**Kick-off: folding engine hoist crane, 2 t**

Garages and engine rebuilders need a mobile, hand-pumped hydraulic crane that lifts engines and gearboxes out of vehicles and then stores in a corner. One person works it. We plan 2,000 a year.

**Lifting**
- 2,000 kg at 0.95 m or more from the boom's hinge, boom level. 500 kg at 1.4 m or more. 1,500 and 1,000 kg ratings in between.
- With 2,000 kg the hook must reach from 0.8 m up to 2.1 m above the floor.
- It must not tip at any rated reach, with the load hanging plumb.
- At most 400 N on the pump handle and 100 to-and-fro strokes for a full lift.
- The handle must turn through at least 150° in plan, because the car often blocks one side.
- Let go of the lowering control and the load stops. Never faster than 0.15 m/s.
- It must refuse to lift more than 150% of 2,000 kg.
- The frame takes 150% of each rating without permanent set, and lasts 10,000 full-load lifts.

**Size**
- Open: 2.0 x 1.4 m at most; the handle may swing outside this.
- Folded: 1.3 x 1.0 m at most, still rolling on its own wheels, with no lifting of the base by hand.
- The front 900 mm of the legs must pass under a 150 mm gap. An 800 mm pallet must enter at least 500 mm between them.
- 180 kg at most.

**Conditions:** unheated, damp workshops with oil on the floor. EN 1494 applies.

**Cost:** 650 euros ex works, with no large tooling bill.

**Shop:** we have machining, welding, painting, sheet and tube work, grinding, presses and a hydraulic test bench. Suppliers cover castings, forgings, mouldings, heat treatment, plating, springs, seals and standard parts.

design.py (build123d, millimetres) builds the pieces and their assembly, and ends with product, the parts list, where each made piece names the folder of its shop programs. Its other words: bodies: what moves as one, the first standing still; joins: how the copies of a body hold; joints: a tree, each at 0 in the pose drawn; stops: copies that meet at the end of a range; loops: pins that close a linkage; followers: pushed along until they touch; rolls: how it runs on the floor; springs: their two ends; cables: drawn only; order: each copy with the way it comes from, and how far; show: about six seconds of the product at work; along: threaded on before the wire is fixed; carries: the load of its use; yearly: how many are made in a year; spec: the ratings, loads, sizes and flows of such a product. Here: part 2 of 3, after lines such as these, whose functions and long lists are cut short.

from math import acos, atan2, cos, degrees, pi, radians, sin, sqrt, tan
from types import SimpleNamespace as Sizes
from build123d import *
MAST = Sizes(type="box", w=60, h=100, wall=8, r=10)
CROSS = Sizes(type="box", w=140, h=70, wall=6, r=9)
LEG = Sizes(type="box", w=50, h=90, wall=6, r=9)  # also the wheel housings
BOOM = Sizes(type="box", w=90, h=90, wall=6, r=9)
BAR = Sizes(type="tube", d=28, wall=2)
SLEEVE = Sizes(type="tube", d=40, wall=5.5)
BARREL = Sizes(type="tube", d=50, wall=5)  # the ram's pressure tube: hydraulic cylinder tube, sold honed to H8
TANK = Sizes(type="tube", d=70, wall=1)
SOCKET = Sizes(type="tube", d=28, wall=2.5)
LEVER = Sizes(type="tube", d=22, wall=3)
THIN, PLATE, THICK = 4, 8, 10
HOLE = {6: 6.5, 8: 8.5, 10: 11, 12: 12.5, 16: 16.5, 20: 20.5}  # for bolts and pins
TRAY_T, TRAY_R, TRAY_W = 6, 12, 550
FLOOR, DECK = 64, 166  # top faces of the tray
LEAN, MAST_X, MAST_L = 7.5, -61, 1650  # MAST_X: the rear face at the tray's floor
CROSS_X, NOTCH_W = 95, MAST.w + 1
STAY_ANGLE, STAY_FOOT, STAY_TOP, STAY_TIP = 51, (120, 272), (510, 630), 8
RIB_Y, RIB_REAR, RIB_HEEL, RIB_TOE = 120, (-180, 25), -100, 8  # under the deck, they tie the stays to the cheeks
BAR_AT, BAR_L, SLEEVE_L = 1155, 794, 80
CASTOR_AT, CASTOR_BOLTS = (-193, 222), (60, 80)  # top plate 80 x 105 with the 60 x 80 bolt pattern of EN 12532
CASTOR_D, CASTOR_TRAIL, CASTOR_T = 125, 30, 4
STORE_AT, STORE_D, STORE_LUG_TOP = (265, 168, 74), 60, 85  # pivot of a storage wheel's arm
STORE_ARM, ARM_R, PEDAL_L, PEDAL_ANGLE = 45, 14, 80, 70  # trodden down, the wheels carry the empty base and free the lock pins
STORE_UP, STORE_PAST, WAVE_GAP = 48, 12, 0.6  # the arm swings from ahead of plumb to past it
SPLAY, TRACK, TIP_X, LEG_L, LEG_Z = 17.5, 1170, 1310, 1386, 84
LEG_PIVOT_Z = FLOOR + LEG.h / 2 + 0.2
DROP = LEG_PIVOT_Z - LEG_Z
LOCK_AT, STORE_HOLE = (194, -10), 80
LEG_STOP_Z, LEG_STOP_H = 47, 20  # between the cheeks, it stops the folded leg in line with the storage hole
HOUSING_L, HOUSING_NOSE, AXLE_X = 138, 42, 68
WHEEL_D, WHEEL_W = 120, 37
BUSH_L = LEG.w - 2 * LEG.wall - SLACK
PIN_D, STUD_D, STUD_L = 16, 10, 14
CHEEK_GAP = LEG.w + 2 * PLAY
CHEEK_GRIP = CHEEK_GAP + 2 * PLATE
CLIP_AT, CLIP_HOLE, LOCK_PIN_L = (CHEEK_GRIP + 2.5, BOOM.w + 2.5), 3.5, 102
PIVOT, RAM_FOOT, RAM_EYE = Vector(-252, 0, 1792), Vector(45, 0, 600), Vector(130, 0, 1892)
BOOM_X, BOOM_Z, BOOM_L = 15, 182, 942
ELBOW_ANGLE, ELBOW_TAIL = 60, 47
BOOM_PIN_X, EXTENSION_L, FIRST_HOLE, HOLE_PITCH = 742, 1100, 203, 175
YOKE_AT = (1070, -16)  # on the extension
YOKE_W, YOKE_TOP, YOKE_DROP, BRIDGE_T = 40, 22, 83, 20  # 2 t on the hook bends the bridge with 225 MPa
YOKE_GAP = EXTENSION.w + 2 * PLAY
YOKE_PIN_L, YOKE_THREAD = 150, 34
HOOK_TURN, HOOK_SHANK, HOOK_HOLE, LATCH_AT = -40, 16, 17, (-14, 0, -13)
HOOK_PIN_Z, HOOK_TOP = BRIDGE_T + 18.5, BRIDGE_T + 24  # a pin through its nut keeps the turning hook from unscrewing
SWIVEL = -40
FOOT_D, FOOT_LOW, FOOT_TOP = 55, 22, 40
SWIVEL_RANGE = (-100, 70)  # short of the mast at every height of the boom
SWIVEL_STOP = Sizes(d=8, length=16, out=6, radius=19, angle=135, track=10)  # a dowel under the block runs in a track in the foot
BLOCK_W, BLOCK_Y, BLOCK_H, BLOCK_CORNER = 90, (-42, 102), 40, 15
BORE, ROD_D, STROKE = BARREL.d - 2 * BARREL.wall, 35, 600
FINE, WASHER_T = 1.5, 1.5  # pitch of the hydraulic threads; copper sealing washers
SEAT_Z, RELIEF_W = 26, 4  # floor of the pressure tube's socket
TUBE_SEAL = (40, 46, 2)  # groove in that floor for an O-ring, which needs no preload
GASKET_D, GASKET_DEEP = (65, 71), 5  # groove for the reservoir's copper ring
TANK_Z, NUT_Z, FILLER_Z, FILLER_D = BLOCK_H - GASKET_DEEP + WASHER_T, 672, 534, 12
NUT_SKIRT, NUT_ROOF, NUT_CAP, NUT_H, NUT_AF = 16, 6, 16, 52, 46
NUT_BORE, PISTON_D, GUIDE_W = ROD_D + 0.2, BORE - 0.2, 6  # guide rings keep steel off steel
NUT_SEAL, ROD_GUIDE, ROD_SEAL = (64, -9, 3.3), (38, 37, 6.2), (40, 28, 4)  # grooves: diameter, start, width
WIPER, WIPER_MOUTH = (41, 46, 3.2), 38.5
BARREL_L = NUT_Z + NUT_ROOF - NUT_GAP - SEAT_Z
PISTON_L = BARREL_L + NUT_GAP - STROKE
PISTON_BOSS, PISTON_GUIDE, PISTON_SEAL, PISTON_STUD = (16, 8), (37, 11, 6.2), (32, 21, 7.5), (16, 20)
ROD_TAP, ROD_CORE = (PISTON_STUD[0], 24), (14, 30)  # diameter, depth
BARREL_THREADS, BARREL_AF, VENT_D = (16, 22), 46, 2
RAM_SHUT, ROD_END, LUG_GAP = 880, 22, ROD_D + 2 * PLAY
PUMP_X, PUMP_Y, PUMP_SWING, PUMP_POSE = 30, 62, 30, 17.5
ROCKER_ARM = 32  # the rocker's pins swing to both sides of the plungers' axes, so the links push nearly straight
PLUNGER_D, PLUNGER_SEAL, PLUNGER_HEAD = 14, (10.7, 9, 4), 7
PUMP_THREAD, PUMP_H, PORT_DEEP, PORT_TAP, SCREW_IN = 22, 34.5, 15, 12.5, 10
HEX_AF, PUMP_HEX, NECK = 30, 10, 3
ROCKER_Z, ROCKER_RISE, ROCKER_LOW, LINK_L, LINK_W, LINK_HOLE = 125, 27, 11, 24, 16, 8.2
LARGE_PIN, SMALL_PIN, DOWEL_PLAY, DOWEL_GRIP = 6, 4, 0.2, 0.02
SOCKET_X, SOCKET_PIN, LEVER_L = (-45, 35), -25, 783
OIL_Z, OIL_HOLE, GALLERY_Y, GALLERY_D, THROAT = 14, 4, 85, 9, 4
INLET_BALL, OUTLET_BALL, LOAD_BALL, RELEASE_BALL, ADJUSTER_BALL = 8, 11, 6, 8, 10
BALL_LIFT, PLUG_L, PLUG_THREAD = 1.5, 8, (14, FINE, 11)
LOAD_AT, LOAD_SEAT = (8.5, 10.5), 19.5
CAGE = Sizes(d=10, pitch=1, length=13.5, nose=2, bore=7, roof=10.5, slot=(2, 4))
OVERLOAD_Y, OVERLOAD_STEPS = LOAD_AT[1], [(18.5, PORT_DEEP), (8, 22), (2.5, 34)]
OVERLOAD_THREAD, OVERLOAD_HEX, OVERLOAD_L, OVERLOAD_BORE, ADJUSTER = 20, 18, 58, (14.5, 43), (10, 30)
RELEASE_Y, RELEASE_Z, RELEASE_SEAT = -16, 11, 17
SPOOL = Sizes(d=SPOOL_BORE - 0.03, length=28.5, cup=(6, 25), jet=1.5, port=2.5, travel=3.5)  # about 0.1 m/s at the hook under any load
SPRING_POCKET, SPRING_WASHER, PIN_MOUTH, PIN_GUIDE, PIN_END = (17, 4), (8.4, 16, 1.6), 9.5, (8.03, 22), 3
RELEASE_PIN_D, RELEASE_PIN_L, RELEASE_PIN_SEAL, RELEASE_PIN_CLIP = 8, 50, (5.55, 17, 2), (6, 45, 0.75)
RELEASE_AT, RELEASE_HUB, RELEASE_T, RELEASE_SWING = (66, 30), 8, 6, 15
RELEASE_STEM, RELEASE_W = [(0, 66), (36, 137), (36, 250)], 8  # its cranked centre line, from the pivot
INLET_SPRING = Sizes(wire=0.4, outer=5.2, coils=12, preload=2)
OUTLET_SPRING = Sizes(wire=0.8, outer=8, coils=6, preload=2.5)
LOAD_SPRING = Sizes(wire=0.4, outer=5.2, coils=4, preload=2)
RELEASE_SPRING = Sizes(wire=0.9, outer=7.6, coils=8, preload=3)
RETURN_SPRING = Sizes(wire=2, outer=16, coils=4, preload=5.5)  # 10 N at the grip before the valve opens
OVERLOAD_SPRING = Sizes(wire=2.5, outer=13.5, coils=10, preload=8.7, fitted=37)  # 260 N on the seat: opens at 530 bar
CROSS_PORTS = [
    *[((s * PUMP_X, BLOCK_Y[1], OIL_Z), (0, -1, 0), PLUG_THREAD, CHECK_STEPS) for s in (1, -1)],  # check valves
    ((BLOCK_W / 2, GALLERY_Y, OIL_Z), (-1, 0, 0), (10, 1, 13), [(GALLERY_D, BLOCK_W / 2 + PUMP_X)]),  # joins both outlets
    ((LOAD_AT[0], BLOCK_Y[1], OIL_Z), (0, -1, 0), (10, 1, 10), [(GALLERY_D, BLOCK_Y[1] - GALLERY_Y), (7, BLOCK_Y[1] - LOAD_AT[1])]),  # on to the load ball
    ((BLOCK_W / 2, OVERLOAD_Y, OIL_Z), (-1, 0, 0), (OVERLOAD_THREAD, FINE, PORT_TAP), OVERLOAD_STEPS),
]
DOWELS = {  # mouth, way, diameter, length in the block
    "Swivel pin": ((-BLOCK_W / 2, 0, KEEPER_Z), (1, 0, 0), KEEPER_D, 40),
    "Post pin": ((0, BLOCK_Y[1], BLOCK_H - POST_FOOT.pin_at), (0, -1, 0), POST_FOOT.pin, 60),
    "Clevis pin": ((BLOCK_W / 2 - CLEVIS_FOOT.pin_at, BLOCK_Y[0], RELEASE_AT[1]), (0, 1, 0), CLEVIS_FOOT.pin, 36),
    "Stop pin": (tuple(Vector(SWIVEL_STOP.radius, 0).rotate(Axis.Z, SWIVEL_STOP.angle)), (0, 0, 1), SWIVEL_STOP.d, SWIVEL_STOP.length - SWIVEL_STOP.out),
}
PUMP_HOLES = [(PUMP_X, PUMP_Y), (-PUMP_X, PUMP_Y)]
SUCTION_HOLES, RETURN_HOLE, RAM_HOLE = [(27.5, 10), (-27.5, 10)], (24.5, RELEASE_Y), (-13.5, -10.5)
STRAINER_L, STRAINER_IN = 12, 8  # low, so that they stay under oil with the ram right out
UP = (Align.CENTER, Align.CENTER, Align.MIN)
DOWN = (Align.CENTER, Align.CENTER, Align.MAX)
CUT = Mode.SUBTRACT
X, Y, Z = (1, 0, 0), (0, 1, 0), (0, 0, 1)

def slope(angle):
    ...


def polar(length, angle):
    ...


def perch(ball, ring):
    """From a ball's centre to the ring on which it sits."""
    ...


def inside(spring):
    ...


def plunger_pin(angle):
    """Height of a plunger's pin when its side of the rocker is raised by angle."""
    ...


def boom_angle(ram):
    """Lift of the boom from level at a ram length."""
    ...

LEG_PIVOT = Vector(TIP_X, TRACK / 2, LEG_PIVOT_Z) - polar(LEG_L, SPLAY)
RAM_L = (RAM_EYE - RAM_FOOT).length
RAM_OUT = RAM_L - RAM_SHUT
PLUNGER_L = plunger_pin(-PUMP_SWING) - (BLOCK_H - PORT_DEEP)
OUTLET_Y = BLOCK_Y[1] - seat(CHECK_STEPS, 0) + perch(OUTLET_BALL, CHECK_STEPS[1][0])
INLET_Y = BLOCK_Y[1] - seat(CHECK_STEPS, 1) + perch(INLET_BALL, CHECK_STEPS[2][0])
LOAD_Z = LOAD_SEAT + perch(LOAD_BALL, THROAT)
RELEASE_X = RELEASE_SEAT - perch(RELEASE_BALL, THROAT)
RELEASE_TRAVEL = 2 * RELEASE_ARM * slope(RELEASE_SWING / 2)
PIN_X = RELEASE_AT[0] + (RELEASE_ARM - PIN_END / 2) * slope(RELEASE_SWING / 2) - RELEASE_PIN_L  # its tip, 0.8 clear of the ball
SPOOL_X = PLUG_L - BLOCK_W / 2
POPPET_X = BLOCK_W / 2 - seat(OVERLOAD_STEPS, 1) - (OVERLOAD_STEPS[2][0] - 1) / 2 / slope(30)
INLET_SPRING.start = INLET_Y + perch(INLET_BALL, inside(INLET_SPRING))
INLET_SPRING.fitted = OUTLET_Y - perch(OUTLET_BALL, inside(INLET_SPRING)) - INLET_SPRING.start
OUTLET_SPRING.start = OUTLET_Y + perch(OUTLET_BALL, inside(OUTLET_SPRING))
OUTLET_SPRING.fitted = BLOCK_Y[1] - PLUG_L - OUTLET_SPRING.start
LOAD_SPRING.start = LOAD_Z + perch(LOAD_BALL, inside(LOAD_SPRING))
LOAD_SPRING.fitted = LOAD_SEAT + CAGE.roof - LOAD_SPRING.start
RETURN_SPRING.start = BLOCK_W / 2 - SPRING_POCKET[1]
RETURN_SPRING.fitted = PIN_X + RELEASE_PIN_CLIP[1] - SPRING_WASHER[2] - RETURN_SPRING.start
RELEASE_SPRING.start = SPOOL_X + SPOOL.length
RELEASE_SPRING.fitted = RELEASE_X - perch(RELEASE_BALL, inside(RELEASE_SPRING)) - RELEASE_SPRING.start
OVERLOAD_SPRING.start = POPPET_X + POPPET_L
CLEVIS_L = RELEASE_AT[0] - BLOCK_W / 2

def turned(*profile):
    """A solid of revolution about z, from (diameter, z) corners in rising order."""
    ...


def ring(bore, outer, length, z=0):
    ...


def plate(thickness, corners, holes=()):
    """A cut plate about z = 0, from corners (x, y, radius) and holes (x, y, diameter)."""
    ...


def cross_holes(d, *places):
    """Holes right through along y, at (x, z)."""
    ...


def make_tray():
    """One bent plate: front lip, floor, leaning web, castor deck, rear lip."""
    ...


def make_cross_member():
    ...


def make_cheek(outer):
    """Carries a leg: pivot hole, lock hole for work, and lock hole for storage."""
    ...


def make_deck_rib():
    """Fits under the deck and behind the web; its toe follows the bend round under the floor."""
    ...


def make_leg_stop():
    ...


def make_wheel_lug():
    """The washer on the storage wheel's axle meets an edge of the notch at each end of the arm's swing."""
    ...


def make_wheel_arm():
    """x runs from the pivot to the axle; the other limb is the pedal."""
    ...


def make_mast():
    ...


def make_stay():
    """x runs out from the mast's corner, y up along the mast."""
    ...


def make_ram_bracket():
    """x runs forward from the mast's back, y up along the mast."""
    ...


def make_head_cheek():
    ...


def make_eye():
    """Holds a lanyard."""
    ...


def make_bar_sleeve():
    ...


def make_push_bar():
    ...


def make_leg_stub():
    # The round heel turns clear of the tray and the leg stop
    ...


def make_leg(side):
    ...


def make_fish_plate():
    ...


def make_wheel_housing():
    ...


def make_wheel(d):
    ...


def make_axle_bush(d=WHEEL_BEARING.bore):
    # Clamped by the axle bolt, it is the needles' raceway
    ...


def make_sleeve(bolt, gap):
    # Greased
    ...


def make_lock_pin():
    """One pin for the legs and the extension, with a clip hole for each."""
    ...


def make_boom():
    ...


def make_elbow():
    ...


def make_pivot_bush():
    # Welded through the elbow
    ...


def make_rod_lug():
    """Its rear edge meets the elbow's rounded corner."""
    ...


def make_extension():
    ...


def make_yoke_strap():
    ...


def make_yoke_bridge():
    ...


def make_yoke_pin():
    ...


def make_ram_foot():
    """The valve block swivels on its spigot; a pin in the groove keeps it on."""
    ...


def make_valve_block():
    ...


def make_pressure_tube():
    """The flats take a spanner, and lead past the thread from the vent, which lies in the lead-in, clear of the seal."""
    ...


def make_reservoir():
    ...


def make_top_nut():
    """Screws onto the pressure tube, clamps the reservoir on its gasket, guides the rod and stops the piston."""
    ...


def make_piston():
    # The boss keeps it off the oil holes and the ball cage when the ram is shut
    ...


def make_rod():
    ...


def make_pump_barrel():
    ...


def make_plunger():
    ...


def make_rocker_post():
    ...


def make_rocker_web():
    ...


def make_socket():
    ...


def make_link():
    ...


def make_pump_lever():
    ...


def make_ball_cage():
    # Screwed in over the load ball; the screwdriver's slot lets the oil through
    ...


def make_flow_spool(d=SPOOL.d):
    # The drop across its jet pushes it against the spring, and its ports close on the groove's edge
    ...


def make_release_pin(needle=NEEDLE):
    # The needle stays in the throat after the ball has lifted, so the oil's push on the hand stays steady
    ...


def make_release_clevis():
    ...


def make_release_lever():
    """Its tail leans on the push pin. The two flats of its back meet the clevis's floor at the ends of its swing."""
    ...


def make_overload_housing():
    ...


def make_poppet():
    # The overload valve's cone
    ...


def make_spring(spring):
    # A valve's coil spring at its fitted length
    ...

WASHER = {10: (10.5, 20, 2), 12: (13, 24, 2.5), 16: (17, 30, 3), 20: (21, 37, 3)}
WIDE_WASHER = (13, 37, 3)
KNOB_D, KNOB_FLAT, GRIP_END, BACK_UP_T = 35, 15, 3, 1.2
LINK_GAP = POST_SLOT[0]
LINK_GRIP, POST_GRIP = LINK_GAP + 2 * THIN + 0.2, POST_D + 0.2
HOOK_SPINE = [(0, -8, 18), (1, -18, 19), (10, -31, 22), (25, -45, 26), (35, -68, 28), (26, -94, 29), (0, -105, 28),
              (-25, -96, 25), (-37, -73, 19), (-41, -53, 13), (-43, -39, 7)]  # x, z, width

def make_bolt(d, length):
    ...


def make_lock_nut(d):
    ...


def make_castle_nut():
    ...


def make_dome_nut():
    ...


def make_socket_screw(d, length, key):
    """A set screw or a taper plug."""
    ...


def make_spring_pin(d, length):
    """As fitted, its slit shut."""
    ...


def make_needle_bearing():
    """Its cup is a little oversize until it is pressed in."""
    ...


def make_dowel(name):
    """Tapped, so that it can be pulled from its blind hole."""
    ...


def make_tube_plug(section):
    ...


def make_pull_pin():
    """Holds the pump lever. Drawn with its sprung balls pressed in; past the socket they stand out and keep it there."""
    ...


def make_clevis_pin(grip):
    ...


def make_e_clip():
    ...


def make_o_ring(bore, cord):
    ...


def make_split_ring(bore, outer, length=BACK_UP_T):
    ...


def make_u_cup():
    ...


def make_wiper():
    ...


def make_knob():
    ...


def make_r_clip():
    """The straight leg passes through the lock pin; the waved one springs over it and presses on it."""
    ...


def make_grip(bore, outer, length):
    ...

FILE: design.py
def make_release_grip():
    with BuildPart() as p:
        Cylinder(7, 100, align=DOWN)
        fillet(p.edges().sort_by(Axis.Z)[-1], 2)
        with Locations((0, 0, -GRIP_END)):
            Box(RELEASE_W - 0.2, RELEASE_T - 0.2, 100, align=DOWN, mode=CUT)
    return p.part


def make_filler_plug():
    return turned((10, -6), (FILLER_D + 0.5, -4), (FILLER_D + 0.5, 0), (20, 0), (20, 3), (16, 5))

def make_hook():
    spine = Spline(*[(x, 0, z) for x, z, _ in HOOK_SPINE], tangents=((0, 0, -1), (-0.15, 0, 1)))
    with BuildPart() as p:
        for x, z, width in HOOK_SPINE:
            way = spine.tangent_at(Vector(x, 0, z))
            with BuildSketch(Plane((x, 0, z), x_dir=way.cross(Vector(0, 1, 0)), z_dir=way)):
                Ellipse(width / 2, min(0.45 * width, 11))
        loft()
        add(turned((19, -9), (22, -5), (22, -1), (HOOK_SHANK, -1), (HOOK_SHANK, HOOK_TOP)))
        cross_holes(SMALL_PIN, (0, HOOK_PIN_Z))
        with Locations(LATCH_AT):  # lug and rivet of the latch
            Cylinder(4, 6, rotation=(90, 0, 0))
            Box(10, 6, 8, align=(Align.MIN, Align.CENTER, Align.CENTER))
            Cylinder(1.5, 12, rotation=(90, 0, 0))
    return p.part


def make_hook_latch():
    with BuildPart() as p:
        with BuildSketch(Plane.XZ):
            Circle(4)
            Polygon((-4, 0), (-6.5, -7), (-18, -43), (-16, -44), (2, -3), align=None)
            Circle(1.6, mode=CUT)
        extrude(amount=5, both=True)
        Cylinder(7, 6.4, rotation=(90, 0, 0), mode=CUT)
    return p.part


CASTOR_HEAD = 20
CASTOR_AXLE = (CASTOR_TRAIL, CASTOR_D / 2 - DECK + TRAY_T)


def make_castor_plate():
    with BuildPart() as p:
        with BuildSketch():
            RectangleRounded(80, 105, 8)
            with GridLocations(*CASTOR_BOLTS, 2, 2):
                Circle(HOLE[10] / 2, mode=CUT)
        extrude(amount=-CASTOR_T)
        Cylinder(27, CASTOR_HEAD, align=DOWN)
    return p.part


def make_castor_fork():
    x, z = CASTOR_AXLE
    with BuildPart() as p:
        add(Rot(90) * plate(52, [(-32, -CASTOR_HEAD, 3), (x - 20, z - 22, 20), (x + 28, z - 22, 20), (26, -CASTOR_HEAD, 3)]))
        with Locations((0, 0, -CASTOR_HEAD - CASTOR_T)):
            Box(200, 44, 200, align=DOWN, mode=CUT)
        with BuildPart(Plane((x, 0, z)).rotated((0, 12, 0))):  # brake pedal
            with Locations((-60, 0, 8)):
                Box(104, 58, 28)
                with Locations((3, 0, 0)):
                    Box(104, 51.9, 28, mode=CUT)
        with Locations((x, 0, z)):
            Cylinder(6, 52, rotation=(90, 0, 0))
            with Locations((0, 28, 0), (0, -28, 0)):
                Cylinder(11, 5, rotation=(90, 0, 0))
    return p.part


def make_castor_wheel():
    with BuildPart() as p:
        Cylinder(CASTOR_D / 2, 38)
        fillet(p.edges().filter_by(GeomType.CIRCLE), 5)
        for z in (-19, 13):
            add(ring(36, CASTOR_D - 22, 6, z), mode=CUT)
        Cylinder(12, 43)
        Hole(6.1)
    return p.part


# Places
def upright(y=0, x=0, z=0):
    """A plate stood up along x, or a screw's axis toward -y."""
    return Location((x, y, z), (90, 0, 0))


def facing(side, y, x=0, z=0):
    """z points along side * y."""
    return Location((x, side * y, z), (-90 * side, 0, 0))


def ahead(x, y, z):
    """z points along x."""
    return Location((x, y, z), (0, 90, 0))


def at(place, *xyz):
    return tuple((place * Pos(*xyz or (0, 0, 0))).position)


def way(place, *xyz):
    return tuple(Vector(at(place, *xyz)) - place.position)


SIDES = (-1, 1)  # right, left
STANDING = Rot(0, -90, 0)
ON_MAST = Location((MAST_X, 0, FLOOR), (0, -LEAN, 0))
ON_BAR = ON_MAST * Pos(-SLEEVE.d / 2, 0, BAR_AT)
ON_LEG = {s: Location((LEG_PIVOT.X, s * LEG_PIVOT.Y, LEG_PIVOT_Z), (0, 0, s * SPLAY)) for s in SIDES}
ON_BOOM = Pos(PIVOT)
ON_EXTENSION = ON_BOOM * Pos(BOOM_PIN_X - FIRST_HOLE, 0, BOOM_Z)
ON_YOKE = ON_EXTENSION * Pos(YOKE_AT[0], 0, YOKE_AT[1])
ON_HOOK = ON_YOKE * Location((0, 0, -YOKE_DROP), (0, 0, HOOK_TURN))
ON_RAM = Location(RAM_FOOT, (0, degrees(atan2((RAM_EYE - RAM_FOOT).X, (RAM_EYE - RAM_FOOT).Z)), 0))
ON_BLOCK = ON_RAM * Location((0, 0, FOOT_TOP), (0, 0, SWIVEL))
ON_PISTON = ON_RAM * Pos(0, 0, FOOT_TOP + SEAT_Z + RAM_OUT)
ON_ROCKER = ON_BLOCK * Location((0, PUMP_Y, ROCKER_Z), (0, -PUMP_POSE, 0))
ON_SOCKET = ON_ROCKER * Pos(0, 0, ROCKER_RISE)

ON_RELEASE = ON_BLOCK * Pos(RELEASE_AT[0], RELEASE_Y, RELEASE_AT[1])
ON_RELEASE_LINE = ON_BLOCK * ahead(0, RELEASE_Y, RELEASE_Z)
ON_PUSH_PIN = ON_RELEASE_LINE * Pos(0, 0, PIN_X)
ON_LOAD_LINE = ON_BLOCK * Pos(*LOAD_AT)

ON_OVERLOAD = ON_BLOCK * ahead(BLOCK_W / 2 + WASHER_T, OVERLOAD_Y, OIL_Z)
ADJUSTER_BALL_X = OVERLOAD_SPRING.start + OVERLOAD_SPRING.fitted + perch(ADJUSTER_BALL, inside(OVERLOAD_SPRING))
PUMPS = (1, -1)  # front, rear
PLUNGERS = [ON_BLOCK * Pos(s * PUMP_X, PUMP_Y, plunger_pin(s * PUMP_POSE) - PLUNGER_L) for s in PUMPS]
LINKS = [ON_BLOCK * Location((s * PUMP_X, PUMP_Y, plunger_pin(s * PUMP_POSE)), (0, -s * (90 - degrees(acos((PUMP_X - polar(ROCKER_ARM, PUMP_POSE).X) / LINK_L))), 0)) for s in PUMPS]
LINK_PINS = [link * Pos(0, 0, z) for link in LINKS for z in (0, LINK_L)]
LOCK_PINS = [*[ON_LEG[s] * Location((LOCK_AT[0], s * CHEEK_GRIP / 2, LOCK_AT[1]), (0, 60, 0)) * facing(s, 0) * Rot(0, 0, 90 - 90 * s) for s in SIDES],
             ON_BOOM * facing(1, BOOM.w / 2, BOOM_PIN_X, BOOM_Z) * Rot(0, 0, -55)]
CLIPS = [pin * Pos(0, 0, -z) * Rot(0, flip, 0) for pin, z, flip in zip(LOCK_PINS, (CLIP_AT[0], CLIP_AT[0], CLIP_AT[1]), (0, 180, 0))]
EYES = [*[ON_MAST * Location(Plane((40, s * MAST.w / 2, 120), x_dir=(0, 0, 1), z_dir=(-s, 0, 0))) for s in SIDES],
        ON_MAST * Location(Plane((0, 0, 385), x_dir=(0, 0, 1), z_dir=(0, -1, 0))),
        ON_BOOM * Location(Plane((BOOM_PIN_X, 0, BOOM_Z - BOOM.h / 2), x_dir=(0, 1, 0), z_dir=(-1, 0, 0)))]
CASTORS = [Pos(CASTOR_AT[0], s * CASTOR_AT[1], DECK - TRAY_T) for s in SIDES]
CASTOR_HOLES = [castor * hole for castor in CASTORS for hole in GridLocations(*CASTOR_BOLTS, 2, 2).local_locations]
AXLES = [Pos(TIP_X + AXLE_X, s * TRACK / 2, WHEEL_D / 2) for s in SIDES]
WHEEL_ARMS = [Location((STORE_AT[0], s * (STORE_AT[1] - PLATE), STORE_AT[2]), (0, 90 - STORE_UP, 0)) for s in SIDES]
STORE_AXLES = [arm * Pos(STORE_ARM, -s * (PLATE + BUSH_L) / 2) for arm, s in zip(WHEEL_ARMS, SIDES)]
WHEELS = AXLES + STORE_AXLES
LUG_Y = LUG_GAP / 2 + THICK
MAIN_PIVOTS = [(Pos(RAM_FOOT), MAST.w / 2 + THICK), (ON_BOOM, MAST.w / 2 + THICK), (Pos(RAM_EYE), LUG_Y)]


def stay_place(side):
    out = Vector(-polar(1, STAY_ANGLE).X, side * polar(1, STAY_ANGLE).Y)
    return ON_MAST * Location(Plane(Vector(MAST.r, side * (MAST.w / 2 - MAST.r)) + out * MAST.r, x_dir=out, z_dir=out.cross(Vector(0, 0, 1))))


def port_place(hole):
    mouth, inward = hole[:2]
    return ON_BLOCK * Location(Plane(mouth, z_dir=-Vector(inward)))


def copies(piece, places):
    return [place * piece for place in places]


if __name__ == "__main__":
    assembly = Compound(children=[
        Location() * make_tray(),  # Tray-1
        Location((CROSS_X, 0, FLOOR + CROSS.h / 2), (0, 0, -90)) * make_cross_member(),  # Cross member-1
        *copies(make_cheek(True), [ON_LEG[s] * upright(s * (CHEEK_GRIP - PLATE) / 2) for s in SIDES]),  # Outer cheek
        *copies(make_cheek(False), [ON_LEG[s] * upright(-s * (CHEEK_GRIP - PLATE) / 2) for s in SIDES]),  # Inner cheek
        *copies(make_leg_stop(), [ON_LEG[s] * ahead(-(LEG.h + PLATE) / 2, 0, LEG_STOP_Z) for s in SIDES]),  # Leg stop
        *copies(make_deck_rib(), [upright(s * RIB_Y) for s in SIDES]),  # Deck rib
        *copies(make_wheel_lug(), [upright(s * STORE_AT[1]) for s in SIDES]),  # Wheel lug
        ON_MAST * Pos(MAST.h / 2, 0, -MAST.h / 2 * slope(LEAN)) * STANDING * make_mast(),  # Mast-1
        *copies(make_stay(), map(stay_place, SIDES)),  # Stay
        *copies(make_ram_bracket(), [ON_MAST * upright(s * (MAST.w + THICK) / 2) for s in SIDES]),  # Ram bracket
        *copies(make_head_cheek(), [ON_BOOM * upright(s * (MAST.w + THICK) / 2) for s in SIDES]),  # Head cheek
        *copies(make_eye(), EYES),  # Eye
        ON_BAR * Rot(90, 90, 0) * make_bar_sleeve(),  # Bar sleeve-1
        ON_BAR * Rot(90, 90, 0) * make_push_bar(),  # Push bar-1
        *copies(make_grip(BAR.d, 34, 130), [ON_BAR * facing(s, BAR_L / 2 + GRIP_END) for s in SIDES]),  # Bar grip
        ON_BAR * Pos(0, 0, SLEEVE.d / 2) * make_bolt(6, 50),  # Bar bolt-1
        ON_SOCKET * facing(1, SOCKET.d / 2, SOCKET_PIN) * make_pull_pin(),  # Pull pin-1
        ON_BAR * Location((0, 0, -SLEEVE.d / 2), (180, 0, 0)) * make_lock_nut(6),  # Nut M6-1

        *copies(make_castor_plate(), CASTORS),  # Castor plate
        *copies(make_castor_fork(), CASTORS),  # Castor fork
        *copies(make_castor_wheel(), [castor * upright(0, *CASTOR_AXLE) for castor in CASTORS]),  # Castor wheel
        *copies(make_bolt(10, 25), [hole * Pos(0, 0, TRAY_T) for hole in CASTOR_HOLES]),  # Castor bolt
        *copies(make_lock_nut(10), [hole * Location((0, 0, -CASTOR_T), (180, 0, 0)) for hole in CASTOR_HOLES]),  # Castor nut

        *copies(make_leg_stub(), ON_LEG.values()),  # Leg stub
        ON_LEG[-1] * Pos(0, 0, -DROP) * make_leg(-1),  # Right leg-1
        ON_LEG[1] * Pos(0, 0, -DROP) * make_leg(1),  # Left leg-1
        *copies(make_fish_plate(), [ON_LEG[s] * upright(k * (LEG.w + THICK) / 2) for s in SIDES for k in SIDES]),  # Fish plate
        *copies(make_wheel_housing(), [Pos(TIP_X, s * TRACK / 2, LEG_Z) for s in SIDES]),  # Wheel housing
        *copies(make_wheel(WHEEL_D), [axle * upright() for axle in AXLES]),  # Front wheel
        *copies(make_wheel(STORE_D), [axle * upright() for axle in STORE_AXLES]),  # Storage wheel
        *copies(make_needle_bearing(), [axle * upright() for axle in WHEELS]),  # Needle bearing
        *copies(make_axle_bush(), [axle * upright() for axle in WHEELS]),  # Axle bush
        *copies(make_bolt(12, 70), [axle * facing(s, y) for axle, s, y in zip(WHEELS, SIDES + PUMPS, [LEG.w / 2] * 2 + [BUSH_L / 2 + WIDE_WASHER[2]] * 2)]),  # Axle bolt
        *copies(make_lock_nut(12), [axle * facing(-s, y) for axle, s, y in zip(WHEELS, SIDES + PUMPS, [LEG.w / 2] * 2 + [BUSH_L / 2 + PLATE + WASHER[12][2]] * 2)]),  # Axle nut
        *copies(ring(*WASHER[12]), [axle * facing(s, BUSH_L / 2 + PLATE) for axle, s in zip(STORE_AXLES, SIDES)]),  # Axle washer
        *copies(ring(*WIDE_WASHER), [axle * facing(-s, BUSH_L / 2) for axle, s in zip(STORE_AXLES, SIDES)]),  # Wheel washer
        *copies(make_wheel_arm(), [arm * upright() for arm in WHEEL_ARMS]),  # Wheel arm
        *copies(ring(*WASHER[12][:2], 0.5), [arm * facing(-s, PLATE / 2) for arm, s in zip(WHEEL_ARMS, SIDES)]),  # Wave washer
        *copies(make_bolt(12, 35), [arm * facing(-s, PLATE / 2 + WAVE_GAP) for arm, s in zip(WHEEL_ARMS, SIDES)]),  # Arm bolt
        *copies(make_lock_nut(12), [arm * facing(s, 1.5 * PLATE) for arm, s in zip(WHEEL_ARMS, SIDES)]),  # Arm nut
        *copies(make_sleeve(16, CHEEK_GAP), [ON_LEG[s] * upright() for s in SIDES]),  # Leg sleeve
        *copies(make_bolt(16, 90), [ON_LEG[s] * facing(s, CHEEK_GRIP / 2) for s in SIDES]),  # Leg bolt
        *copies(make_lock_nut(16), [ON_LEG[s] * facing(-s, CHEEK_GRIP / 2) for s in SIDES]),  # Leg nut
        *copies(make_lock_pin(), LOCK_PINS),  # Lock pin
        *copies(ring(*WASHER[10]), LOCK_PINS),  # Pin washer
        *copies(make_knob(), [*[pin * Pos(0, 0, WASHER[10][2]) for pin in LOCK_PINS], *[ON_YOKE * facing(s, YOKE_PIN_L / 2) for s in SIDES]]),  # Knob
        *copies(make_r_clip(), CLIPS),  # R clip

        ON_BOOM * Pos(0, 0, BOOM_Z) * make_boom(),  # Boom-1
        ON_BOOM * Rot(0, -ELBOW_ANGLE, 0) * make_elbow(),  # Elbow-1
        ON_BOOM * upright() * make_pivot_bush(),  # Pivot bush-1
        *copies(make_rod_lug(), [ON_BOOM * upright(s * (LUG_Y - THICK / 2)) for s in SIDES]),  # Rod lug
        *copies(make_sleeve(20, MAST.w), [place * upright() for place, _ in MAIN_PIVOTS[:2]]),  # Pivot sleeve
        Pos(RAM_EYE) * upright() * make_sleeve(20, LUG_GAP),  # Rod sleeve-1
        *copies(make_bolt(20, 110), [place * facing(1, y) for place, y in MAIN_PIVOTS[:2]]),  # Pivot bolt
        Pos(RAM_EYE) * facing(1, LUG_Y) * make_bolt(20, 90),  # Rod bolt-1
        *copies(ring(*WASHER[20]), [place * facing(-1, y) for place, y in MAIN_PIVOTS]),  # Pivot washer
        *copies(make_lock_nut(20), [place * facing(-1, y + WASHER[20][2]) for place, y in MAIN_PIVOTS]),  # Pivot nut
        ON_EXTENSION * make_extension(),  # Extension-1
        *copies(make_yoke_strap(), [ON_YOKE * upright(s * (YOKE_GAP + PLATE) / 2) for s in SIDES]),  # Yoke strap
        ON_YOKE * Pos(0, 0, BRIDGE_T / 2 - YOKE_DROP) * make_yoke_bridge(),  # Yoke bridge-1
        ON_YOKE * upright() * make_sleeve(16, YOKE_GAP),  # Yoke sleeve-1
        ON_YOKE * upright() * make_yoke_pin(),  # Yoke pin-1
        *copies(make_lock_nut(16), [ON_YOKE * facing(s, YOKE_GAP / 2 + PLATE) for s in SIDES]),  # Yoke nut
        ON_HOOK * make_hook(),  # Hook-1
        ON_HOOK * Pos(LATCH_AT) * make_hook_latch(),  # Hook latch-1
        ON_HOOK * Pos(0, 0, BRIDGE_T) * ring(*WASHER[16]),  # Hook washer-1
        ON_HOOK * Pos(0, 0, BRIDGE_T + WASHER[16][2]) * make_castle_nut(),  # Hook nut-1
        ON_HOOK * upright(12, 0, HOOK_PIN_Z) * make_spring_pin(SMALL_PIN, 24),  # Hook pin-1

        ON_RAM * make_ram_foot(),  # Ram foot-1
        ON_BLOCK * make_valve_block(),  # Valve block-1
        port_place(DOWELS["Swivel pin"]) * make_dowel("Swivel pin"),  # Swivel pin-1
        port_place(DOWELS["Post pin"]) * make_dowel("Post pin"),  # Post pin-1
        port_place(DOWELS["Clevis pin"]) * make_dowel("Clevis pin"),  # Clevis pin-1
        port_place(DOWELS["Stop pin"]) * Pos(0, 0, SWIVEL_STOP.out - SWIVEL_STOP.length) * Cylinder(SWIVEL_STOP.d / 2, SWIVEL_STOP.length, align=UP),  # Stop pin-1
        *copies(ring(OIL_HOLE - 0.6, OIL_HOLE + 0.08, STRAINER_L, -STRAINER_IN), [ON_BLOCK * Pos(x, y, BLOCK_H) for x, y in SUCTION_HOLES]),  # Strainer
        ON_BLOCK * Pos(0, 0, SEAT_Z - TUBE_SEAL[2] / 2) * make_o_ring(41, 2.5),  # Tube seal-1
        ON_BLOCK * Pos(0, 0, SEAT_Z) * make_pressure_tube(),  # Pressure tube-1
        ON_BLOCK * Pos(0, 0, BLOCK_H - GASKET_DEEP) * ring(GASKET_D[0] + 0.4, GASKET_D[1] - 0.4, WASHER_T),  # Reservoir gasket-1
        ON_BLOCK * STANDING * make_reservoir(),  # Reservoir-1
        ON_BLOCK * facing(-1, TANK.d / 2, 0, FILLER_Z) * make_filler_plug(),  # Filler plug-1
        ON_BLOCK * Pos(0, 0, NUT_Z) * make_top_nut(),  # Top nut-1
        ON_BLOCK * Pos(0, 0, NUT_Z + NUT_SEAL[1] + NUT_SEAL[2] / 2) * make_o_ring(64, 2.5),  # Nut O-ring-1
        ON_BLOCK * Pos(0, 0, NUT_Z + ROD_SEAL[1] + ROD_SEAL[2] / 2) * make_o_ring(34.5, 3),  # Rod O-ring-1
        ON_BLOCK * Pos(0, 0, NUT_Z + ROD_GUIDE[1]) * make_split_ring(ROD_D + 0.06, ROD_GUIDE[0], GUIDE_W),  # Rod guide ring-1
        ON_BLOCK * Pos(0, 0, NUT_Z + WIPER[1]) * make_wiper(),  # Wiper-1
        ON_PISTON * make_piston(),  # Piston-1
        ON_PISTON * Pos(0, 0, PISTON_GUIDE[1]) * make_split_ring(PISTON_GUIDE[0], BORE - 0.06, GUIDE_W),  # Piston guide ring-1
        ON_PISTON * Pos(0, 0, PISTON_SEAL[1]) * make_u_cup(),  # Piston seal-1
        ON_PISTON * Pos(0, 0, PISTON_SEAL[1] + PISTON_SEAL[2] - BACK_UP_T) * make_split_ring(PISTON_SEAL[0], BORE),  # Piston back-up ring-1
        ON_PISTON * Pos(0, 0, PISTON_L) * make_rod(),  # Rod-1

        *copies(ring(PUMP_THREAD + 0.2, 27, WASHER_T), [ON_BLOCK * Pos(x, y, BLOCK_H) for x, y in PUMP_HOLES]),  # Barrel seal
        *copies(make_pump_barrel(), [ON_BLOCK * Location((x, y, BLOCK_H + WASHER_T), (0, 0, 90)) for x, y in PUMP_HOLES]),  # Pump barrel
        *copies(make_plunger(), PLUNGERS),  # Plunger
        *copies(make_o_ring(10.5, 2), [p * Pos(0, 0, PLUNGER_SEAL[1] + 1.4) for p in PLUNGERS]),  # Plunger O-ring
        *copies(make_split_ring(PLUNGER_SEAL[0], PLUNGER_D), [p * Pos(0, 0, PLUNGER_SEAL[1] + PLUNGER_SEAL[2] - BACK_UP_T) for p in PLUNGERS]),  # Plunger back-up ring
        ON_BLOCK * Pos(0, PUMP_Y, BLOCK_H) * make_rocker_post(),  # Rocker post-1

        ON_ROCKER * upright() * make_rocker_web(),  # Rocker web-1
        ON_SOCKET * make_socket(),  # Socket-1
        ON_SOCKET * make_pump_lever(),  # Pump lever-1
        ON_SOCKET * ahead(SOCKET_X[0] + LEVER_L + GRIP_END, 0, 0) * make_grip(LEVER.d, 27, 115),  # Lever grip-1
        ON_SOCKET * ahead(SOCKET_X[0], 0, 0) * Rot(180) * make_tube_plug(LEVER),  # Lever plug-1

        *copies(make_link(), [link * upright(s * (LINK_GAP + THIN) / 2, 0, LINK_L / 2) * Rot(0, 0, 90) for link in LINKS for s in SIDES]),  # Link
        *copies(make_clevis_pin(LINK_GRIP), [pin * facing(1, LINK_GRIP / 2) for pin in LINK_PINS]),  # Link pin
        ON_ROCKER * facing(1, POST_GRIP / 2) * make_clevis_pin(POST_GRIP),  # Rocker pin-1
        *copies(make_e_clip(), [*[pin * facing(-1, LINK_GRIP / 2) for pin in LINK_PINS], ON_ROCKER * facing(-1, POST_GRIP / 2), ON_PUSH_PIN * Pos(0, 0, RELEASE_PIN_CLIP[1])]),  # E-clip

        *copies(Sphere(INLET_BALL / 2), [ON_BLOCK * Pos(x, INLET_Y, OIL_Z) for x, _ in PUMP_HOLES]),  # Inlet ball
        *copies(make_spring(INLET_SPRING), [ON_BLOCK * facing(1, INLET_SPRING.start, x, OIL_Z) for x, _ in PUMP_HOLES]),  # Inlet spring
        *copies(Sphere(OUTLET_BALL / 2), [ON_BLOCK * Pos(x, OUTLET_Y, OIL_Z) for x, _ in PUMP_HOLES]),  # Outlet ball
        *copies(make_spring(OUTLET_SPRING), [ON_BLOCK * facing(1, OUTLET_SPRING.start, x, OIL_Z) for x, _ in PUMP_HOLES]),  # Outlet spring
        *copies(make_socket_screw(14, PLUG_L, 7), [*map(port_place, CROSS_PORTS[:2]), ON_RELEASE_LINE * Location((0, 0, -BLOCK_W / 2), (180, 0, 0))]),  # Valve plug
        *copies(make_socket_screw(10, PLUG_L, 5), map(port_place, CROSS_PORTS[2:4])),  # Gallery plug
        ON_LOAD_LINE * Pos(0, 0, LOAD_Z) * Sphere(LOAD_BALL / 2),  # Load ball-1
        ON_LOAD_LINE * Pos(0, 0, LOAD_SPRING.start) * make_spring(LOAD_SPRING),  # Load spring-1
        ON_LOAD_LINE * Pos(0, 0, LOAD_SEAT) * make_ball_cage(),  # Ball cage-1
        ON_RELEASE_LINE * Pos(0, 0, SPOOL_X) * make_flow_spool(),  # Flow spool-1
        ON_RELEASE_LINE * Pos(0, 0, RELEASE_X) * Sphere(RELEASE_BALL / 2),  # Release ball-1
        ON_RELEASE_LINE * Pos(0, 0, RELEASE_SPRING.start) * make_spring(RELEASE_SPRING),  # Release spring-1
        ON_RELEASE_LINE * Pos(0, 0, RETURN_SPRING.start) * make_spring(RETURN_SPRING),  # Return spring-1
        ON_RELEASE_LINE * Pos(0, 0, RETURN_SPRING.start + RETURN_SPRING.fitted) * ring(*SPRING_WASHER),  # Spring washer-1
        ON_PUSH_PIN * make_release_pin(),  # Release pin-1
        ON_PUSH_PIN * Pos(0, 0, RELEASE_PIN_SEAL[1] + RELEASE_PIN_SEAL[2] / 2) * make_o_ring(5.3, 1.5),  # Release O-ring-1
        ON_RELEASE * ahead(-CLEVIS_L, 0, 0) * make_release_clevis(),  # Release clevis-1
        ON_RELEASE * upright(7) * make_spring_pin(LARGE_PIN, 14),  # Lever pin-1
        ON_RELEASE * upright() * make_release_lever(),  # Release lever-1
        ON_RELEASE * Pos(RELEASE_STEM[-1][0], 0, RELEASE_STEM[-1][1] + GRIP_END) * make_release_grip(),  # Release grip-1
        ON_BLOCK * ahead(POPPET_X, OVERLOAD_Y, OIL_Z) * make_poppet(),  # Poppet-1
        ON_BLOCK * ahead(OVERLOAD_SPRING.start, OVERLOAD_Y, OIL_Z) * make_spring(OVERLOAD_SPRING),  # Overload spring-1
        ON_BLOCK * Pos(ADJUSTER_BALL_X, OVERLOAD_Y, OIL_Z) * Sphere(ADJUSTER_BALL / 2),  # Adjuster ball-1
        ON_OVERLOAD * Pos(0, 0, -WASHER_T) * ring(OVERLOAD_THREAD + 0.2, 26, WASHER_T),  # Housing seal-1
        ON_OVERLOAD * make_overload_housing(),  # Overload housing-1
        ON_BLOCK * ahead(ADJUSTER_BALL_X + ADJUSTER_BALL / 2 + ADJUSTER[1], OVERLOAD_Y, OIL_Z) * make_socket_screw(*ADJUSTER, 5),  # Adjusting screw-1
        ON_OVERLOAD * Pos(0, 0, OVERLOAD_L) * ring(ADJUSTER[0] + 0.2, 16, WASHER_T),  # Cap seal-1
        ON_OVERLOAD * Pos(0, 0, OVERLOAD_L + WASHER_T) * make_dome_nut(),  # Tamper cap-1
    ])


# The product
S355, C45, ALLOY, SHAFT, FREE = "structural steel S355", "steel C45", "alloy steel 42CrMo4", "hardened shaft steel", "free-cutting steel 11SMnPb30"
BEARING = "bearing steel 100Cr6"
GREY, ORANGE, BLACK, ZINC = "#3f403d paint", "#f0591f paint", "#141414 paint", "zinc steel"
RAISE = (0, -1, 0)
RAM = [-RAM_OUT, STROKE - RAM_OUT]
PUMP = [-PUMP_SWING - PUMP_POSE, PUMP_SWING - PUMP_POSE]
PIN_TRAVEL, CLIP_TRAVEL = LOCK_PIN_L + 10, 160
RATED_BAR = 480
IN_TANK, IN_RAM = (0, (BARREL.d + TANK.d) / 4 - TANK.wall / 2, BLOCK_H + 10), (0, 0, BLOCK_H)
LEGS = {1: "right", 2: "left"}
PUMP_NAMES = {1: "front", 2: "rear"}
RELEASE_LIFT = RELEASE_TRAVEL - (PIN_X - RELEASE_X - RELEASE_BALL / 2)
LOCKS = {1: "right lock", 2: "left lock", 3: "boom lock"}


def made(material, finish, *names, **more):
    return {name: {"folder": name.lower().replace(" ", "_"), "material": material, "finish": finish, **more} for name in names}


def bought(name, finish=None, material=None, **more):
    return {"bought": name, **({"finish": finish, "material": material} if finish else {}), **more}


def thread(male, d, pitch, start, end, axis=Z):
    return {"male": male, "d": d, "pitch": pitch, "from": tuple(Vector(axis) * start), "to": tuple(Vector(axis) * end)}


def port(mouth, inward, d, pitch, depth):
    return {"male": False, "d": d, "pitch": pitch, "from": mouth, "to": tuple(Vector(mouth) + Vector(inward) * depth)}


def c(name, *numbers):
    """Names of copies."""
    return [f"{name}-{n}" for n in numbers or (1,)]


def first(*names):
    return [f"{name}-1" for name in names]


def joint(name, kind, on, place, axis, span=None, **more):
    return {"name": name, "type": kind, "on": on, "moves": name, "at": at(place), "axis": way(place, *axis), **({"range": span} if span else {}), **more}


def put(names, place=Location(), side=Z, travel=100):
    return {"put": [names] if isinstance(names, str) else names, "from": way(place, *side), "travel": travel}


def each(names, place=Location(), side=Z, travel=100):
    return [put(name, place, side, travel) for name in names]


def group(name, *steps):
    return {"group": name, "steps": list(steps)}


def spring(copy, place, axis, start, length, on, moves):
    return {"copy": copy, "from": [on, at(place, *(Vector(axis) * start))], "to": [moves, at(place, *(Vector(axis) * (start + length)))]}


def lanyard(*through):
    return {"d": 2, "finish": "zinc steel", "through": [[body, at(place, *xyz), way(place, *heading)] for body, place, xyz, heading in through]}


def oil(start, end, bore, opened):
    """A flow through the valve block, between two points of it."""
    return {"of": "oil", "bar": RATED_BAR, "in": at(ON_BLOCK, *start), "out": at(ON_BLOCK, *end), "open": opened, "shut": dict.fromkeys(opened, 0), "bore": bore}


def hoisted(travel):
    return {"ram.slide": travel, "yoke": -boom_angle(RAM_L + travel)}


def back(axis):
    return tuple(-Vector(axis))


CASTOR, HOOK = "heavy swivel castor 125 with brake, 800 kg", "forged shank hook M16 with cross hole and spring latch, 2 t"
STUD = thread(True, STUD_D, 1.5, NECK, STUD_L)
# Pivot and leg bolts are of class 10.9, and carry their sleeves; nuts on sleeves get 150 Nm (M20) or 100 Nm (M16). The top nut gets 200 Nm, and its guide ring and outer O-ring are greased.
# Each seat is coined with a spare ball, and the plugs are fitted with thread sealant. The overload valve is set on test, before its cap goes on.
pieces = {
    **made(S355, GREY, "Tray", "Cross member", "Outer cheek", "Inner cheek", "Leg stop", "Deck rib", "Wheel lug", "Wheel arm", "Mast", "Stay", "Ram bracket", "Head cheek", "Eye",
           "Bar sleeve", "Push bar", "Leg stub", "Right leg", "Left leg", "Fish plate", "Wheel housing", "Boom", "Elbow", "Pivot bush", "Rod lug"),
    **made(ALLOY, "steel", "Leg sleeve", "Pivot sleeve", "Rod sleeve", "Yoke sleeve"),
    **made(S355, ORANGE, "Extension"),
    **made(ALLOY, ORANGE, "Pump lever"),
    **made(S355, BLACK, "Yoke bridge", "Yoke strap", "Reservoir", "Rocker web", "Socket"),
    **made(C45, "blackened steel", "Front wheel", "Storage wheel", "Ram foot", "Rocker post", "Release clevis"),
    **made(S355, ZINC, "Link"),
    **made(ALLOY, ZINC, "Release lever"),
    **made(ALLOY, ZINC, "Lock pin", threads=[STUD]),
    **made(ALLOY, ZINC, "Yoke pin", threads=[thread(True, d, pitch, s * (YOKE_PIN_L / 2 + a), s * (YOKE_PIN_L / 2 + b))
                                             for s in SIDES for d, pitch, a, b in ((PIN_D, 2, -YOKE_THREAD, 0), (STUD_D, 1.5, NECK, STUD_L))]),
    **made(C45, "blackened steel", "Valve block", threads=[
        thread(False, BARREL.d, FINE, SEAT_Z + RELIEF_W, BLOCK_H), *[port(mouth, inward, *tap) for mouth, inward, tap, _ in CROSS_PORTS if tap],
        *[port((x, y, BLOCK_H), back(Z), PUMP_THREAD, FINE, PORT_TAP) for x, y in PUMP_HOLES], port((-BLOCK_W / 2, RELEASE_Y, RELEASE_Z), X, *PLUG_THREAD),
        port((*LOAD_AT, SEAT_Z), back(Z), CAGE.d, CAGE.pitch, SEAT_Z - LOAD_SEAT - CAGE.nose)]),
    **made(C45, "steel", "Pressure tube", threads=[thread(True, BARREL.d, FINE, 0, BARREL_THREADS[0]), thread(True, BARREL.d, FINE, BARREL_L - BARREL_THREADS[1], BARREL_L)]),
    **made(C45, "blackened steel", "Top nut", threads=[thread(False, BARREL.d, FINE, -NUT_SKIRT, NUT_ROOF - RELIEF_W)]),
    **made(C45, "steel", "Piston", threads=[thread(True, PISTON_STUD[0], 2, PISTON_L + 4, PISTON_L + PISTON_STUD[1])]),
    **made(SHAFT, "chrome", "Rod", threads=[thread(False, ROD_TAP[0], 2, 0, ROD_TAP[1])]),
    **made(BEARING, "steel", "Axle bush"),
    **made(SHAFT, "steel", "Plunger", "Release pin"),
    **made(FREE, "steel", "Ball cage", threads=[thread(True, CAGE.d, CAGE.pitch, CAGE.nose + CAGE.pitch, CAGE.length)]),
    **made(C45, "blackened steel", "Pump barrel", threads=[thread(True, PUMP_THREAD, FINE, -SCREW_IN - WASHER_T, -NECK)]),
    **made(FREE, "blackened steel", "Overload housing", threads=[thread(True, OVERLOAD_THREAD, FINE, -SCREW_IN - WASHER_T, -NECK), thread(False, ADJUSTER[0], 1.5, OVERLOAD_BORE[1], OVERLOAD_L)]),
    **made(ALLOY, "steel", "Poppet", "Flow spool"),
    **made("spring steel", "steel", "Inlet spring", "Outlet spring", "Load spring", "Release spring", "Return spring", "Overload spring"),
    **{name: {"bought": size, "finish": ZINC} for name, size in {
        "Bar bolt": "ISO4017 M6x50", "Nut M6": "ISO7040 M6", "Castor bolt": "ISO4017 M10x25", "Castor nut": "ISO7040 M10",
        "Axle bolt": "ISO4017 M12x70", "Axle nut": "ISO7040 M12", "Axle washer": "ISO7089 M12", "Leg bolt": "ISO4017 M16x90", "Leg nut": "ISO7040 M16",
        "Pin washer": "ISO7089 M10", "Pivot bolt": "ISO4017 M20x110", "Rod bolt": "ISO4017 M20x90", "Pivot washer": "ISO7089 M20", "Pivot nut": "ISO7040 M20",
        "Yoke nut": "ISO7040 M16", "Hook washer": "ISO7089 M16", "Tamper cap": "DIN1587 M10", "Spring washer": "ISO7089 M8",
        "Arm bolt": "ISO4017 M12x35", "Arm nut": "ISO7040 M12", "Wave washer": "DIN137 M12"}.items()},
    **{name: bought(size) for name, size in {
        "Nut O-ring": "ORING 64x2.5", "Rod O-ring": "ORING 34.5x3", "Tube seal": "ORING 41x2.5", "Plunger O-ring": "ORING 10.5x2", "Release O-ring": "ORING 5.3x1.5",
        "E-clip": "DIN6799 6", "Inlet ball": "BALL 8", "Load ball": "BALL 6", "Release ball": "BALL 8", "Outlet ball": "BALL 11", "Adjuster ball": "BALL 10",
        "Adjusting screw": "ISO4026 M10x30", "Stop pin": "ISO2338 8x16"}.items()},
    **{name: bought(f"spring pin ISO 8752 {size}", "blackened steel", "spring steel") for name, size in {"Lever pin": "6 x 14", "Hook pin": "4 x 24"}.items()},
    **{name: bought("pull dowel DIN 7979 {} x {}".format(*DOWELS[name][2:]), "steel", BEARING) for name in ("Swivel pin", "Post pin", "Clevis pin")},
    "Needle bearing": bought("drawn-cup needle bearing HK 2030, 20 x 26 x 30", "steel", BEARING),
    "Wheel washer": bought("wide washer ISO 7093 M12", ZINC, "steel"),
    "Strainer": bought(f"push-in mesh oil strainer {OIL_HOLE} x {STRAINER_L}", "stainless steel", "stainless steel 304"),
    "Lever plug": bought("ribbed tube plug 22 x 3", "black plastic", "LDPE"),
    "Pull pin": bought("ball lock pin 8 x 30", ZINC, "steel"),
    "Castor plate": bought(CASTOR, ZINC, "steel"),
    "Castor fork": bought(CASTOR, ZINC, "steel"),
    "Castor wheel": bought(CASTOR, "#2a2a2a plastic", "PA6"),
    "Hook": bought(HOOK, ZINC, ALLOY, threads=[thread(True, HOOK_SHANK, 2, BRIDGE_T + 1, HOOK_TOP)]),
    "Hook latch": bought(HOOK, ZINC, "steel"),
    "Hook nut": bought("castle nut DIN 935 M16", ZINC, "steel", threads=[thread(False, HOOK_SHANK, 2, 0, 19)]),
    "Knob": bought("ball knob DIN 319 35 M10", "black plastic", "bakelite", threads=[thread(False, STUD_D, 1.5, 0, STUD_L + 4)]),
    "R clip": bought("R clip DIN 11024 3 mm", ZINC, "spring steel", flexible=True),
    "Bar grip": bought("push-on grip 28 x 130", "black plastic", "TPE"),
    "Lever grip": bought("push-on grip 22 x 115", "black plastic", "TPE"),
    "Release grip": bought("push-on grip for flat 8 x 6", "#333333 plastic", "TPE"),
    "Filler plug": bought("push-in oil filler plug 12 with breather", "grey rubber", "rubber NBR"),
    "Reservoir gasket": bought("copper sealing ring 65.4 x 70.6 x 1.5", "copper", "copper"),
    "Piston seal": bought("polyurethane U-cup piston seal 40 x 32, 700 bar with its back-up ring", "#2f6fb0 plastic", "TPU"),
    "Piston back-up ring": bought("split back-up ring 32 x 40", "white plastic", "acetal (POM)", flexible=True),
    **{name: bought(f"split guide ring {size} x 6", "#8a5a2b plastic", "phenolic laminate", flexible=True) for name, size in {"Piston guide ring": "37 x 40", "Rod guide ring": "35 x 38"}.items()},
    "Wiper": bought("rod wiper 35 x 41", "black rubber", "rubber NBR"),
    "Plunger back-up ring": bought("split back-up ring 10.7 x 14", "white plastic", "PTFE", flexible=True),
    **{name: bought(f"copper sealing washer DIN 7603 {size}", "copper", "copper")
       for name, size in {"Barrel seal": "22 x 27", "Housing seal": "20 x 26", "Cap seal": "10 x 16"}.items()},
    "Valve plug": bought("taper plug DIN 906 M14x1.5", "blackened steel", "steel", threads=[thread(True, 14, FINE, 0, -PLUG_L)]),
    "Gallery plug": bought("taper plug DIN 906 M10x1", "blackened steel", "steel", threads=[thread(True, 10, 1, 0, -PLUG_L)]),
    "Link pin": bought("grooved clevis pin 8 x 20", ZINC, ALLOY),
    "Rocker pin": bought("grooved clevis pin 8 x 25", ZINC, ALLOY),
}

bodies = {
    "frame": ["Tray-1"],
    "lift": [*first("Boom", "Elbow", "Pivot bush", "Rod sleeve", "Rod bolt"), *c("Rod lug", 1, 2), "Eye-4", "Pivot washer-3", "Pivot nut-3"],
    "extension": first("Extension"),
    "yoke": [*first("Yoke bridge", "Yoke sleeve", "Yoke pin"), *c("Yoke strap", 1, 2), *c("Yoke nut", 1, 2), *c("Knob", 4, 5)],
    "hook": first("Hook", "Hook washer", "Hook nut", "Hook pin"),
    "latch": first("Hook latch"),
    "tilt": first("Ram foot"),
    "swivel": [*first("Valve block", *DOWELS, "Tube seal", "Pressure tube", "Reservoir gasket", "Reservoir", "Filler plug", "Top nut", "Nut O-ring", "Rod O-ring",
                      "Rod guide ring", "Wiper", "Rocker post", "Ball cage", "Load spring", "Release spring", "Return spring", "Release clevis", "Lever pin", "Overload spring",
                      "Adjuster ball", "Housing seal", "Overload housing", "Adjusting screw", "Cap seal", "Tamper cap", "Rocker pin"), "E-clip-5", "Valve plug-3",
               *[copy for name in ("Barrel seal", "Pump barrel", "Valve plug", "Gallery plug", "Strainer", "Inlet spring", "Outlet spring") for copy in c(name, 1, 2)]],
    "ram": first("Piston", "Piston guide ring", "Piston seal", "Piston back-up ring", "Rod"),
    "pump": first("Rocker web", "Socket", "Pump lever", "Lever grip", "Lever plug", "Pull pin"),
    "release": first("Release lever", "Release grip"),
    "release pin": [*first("Release pin", "Release O-ring", "Spring washer"), "E-clip-6"],
    "release valve": first("Release ball"),
    "flow valve": first("Flow spool"),
    "load valve": first("Load ball"),
    "overload valve": first("Poppet"),
}
joints = [
    joint("lift", "hinge", "frame", ON_BOOM, RAISE),
    joint("extension", "slide", "lift", ON_EXTENSION, X, [YOKE_W / 2 + BOOM_X + BOOM_L - BOOM_PIN_X + FIRST_HOLE - YOKE_AT[0], 430], comes_out=True,
          after={"boom lock clip": CLIP_TRAVEL, "boom lock": PIN_TRAVEL}, holds_by=["Lock pin-3", "Extension-1"]),
    joint("yoke", "hinge", "extension", ON_YOKE, RAISE, slack=True),
    joint("hook", "hinge", "yoke", ON_HOOK, Z),
    joint("latch", "hinge", "hook", ON_HOOK * Pos(LATCH_AT), RAISE, [0, 45], holds_by=["Hook latch-1", "Hook-1"]),  # shut by its own torsion spring
    joint("tilt", "hinge", "frame", ON_RAM, Y),
    joint("swivel", "hinge", "tilt", ON_BLOCK, Z, SWIVEL_RANGE),
    joint("ram", "turn-slide", "swivel", ON_BLOCK * Pos(0, 0, NUT_Z), Z, RAM,
          holds_by=first("Piston seal", "Pressure tube")),  # held by the oil that this seal and the valves shut in, not by friction
    joint("pump", "hinge", "swivel", ON_ROCKER, RAISE, PUMP,
          holds_by=first("Plunger O-ring", "Pump barrel")),  # under load the oil below this seal holds the lever; unloaded it sinks to its stop
    joint("release", "hinge", "swivel", ON_RELEASE, Y, [0, RELEASE_SWING]),
    joint("release pin", "slide", "swivel", ON_PUSH_PIN, back(Z), [0, RELEASE_TRAVEL]),
    joint("release valve", "slide", "swivel", ON_RELEASE_LINE * Pos(0, 0, RELEASE_X), back(Z), [0, RELEASE_LIFT]),
    joint("flow valve", "slide", "swivel", ON_RELEASE_LINE * Pos(0, 0, SPOOL_X), Z, [0, SPOOL.travel], holds_by="load"),
    joint("load valve", "slide", "swivel", ON_LOAD_LINE * Pos(0, 0, LOAD_Z), Z, [0, BALL_LIFT], holds_by="load"),
    joint("overload valve", "slide", "swivel", ON_OVERLOAD, Z, [0, 1], holds_by="load"),
]
stops = [
    {"joint": "ram.slide", "at": RAM[0], "between": first("Piston", "Valve block")},
    {"joint": "ram.slide", "at": RAM[1], "between": first("Piston", "Top nut")},
    *[{"joint": "pump", "at": end, "between": [f"Plunger-{n}", "Valve block-1"]} for n, end in enumerate(PUMP, 1)],
    *[{"joint": "release", "at": end, "between": first("Release lever", "Release clevis")} for end in (0, RELEASE_SWING)],
    *[{"joint": "swivel", "at": end, "between": first("Stop pin", "Ram foot")} for end in SWIVEL_RANGE],
]
loops = [{"between": ["lift", "ram"], "at": tuple(RAM_EYE), "axis": Y}]
springs = [
    spring("Load spring-1", ON_LOAD_LINE, Z, LOAD_SPRING.start, LOAD_SPRING.fitted, "load valve", "swivel"),
    spring("Release spring-1", ON_RELEASE_LINE, Z, RELEASE_SPRING.start, RELEASE_SPRING.fitted, "flow valve", "release valve"),
    spring("Return spring-1", ON_RELEASE_LINE, Z, RETURN_SPRING.start, RETURN_SPRING.fitted, "swivel", "release pin"),
    spring("Overload spring-1", ON_BLOCK * Pos(0, OVERLOAD_Y, OIL_Z), X, OVERLOAD_SPRING.start, OVERLOAD_SPRING.fitted, "overload valve", "swivel"),
]
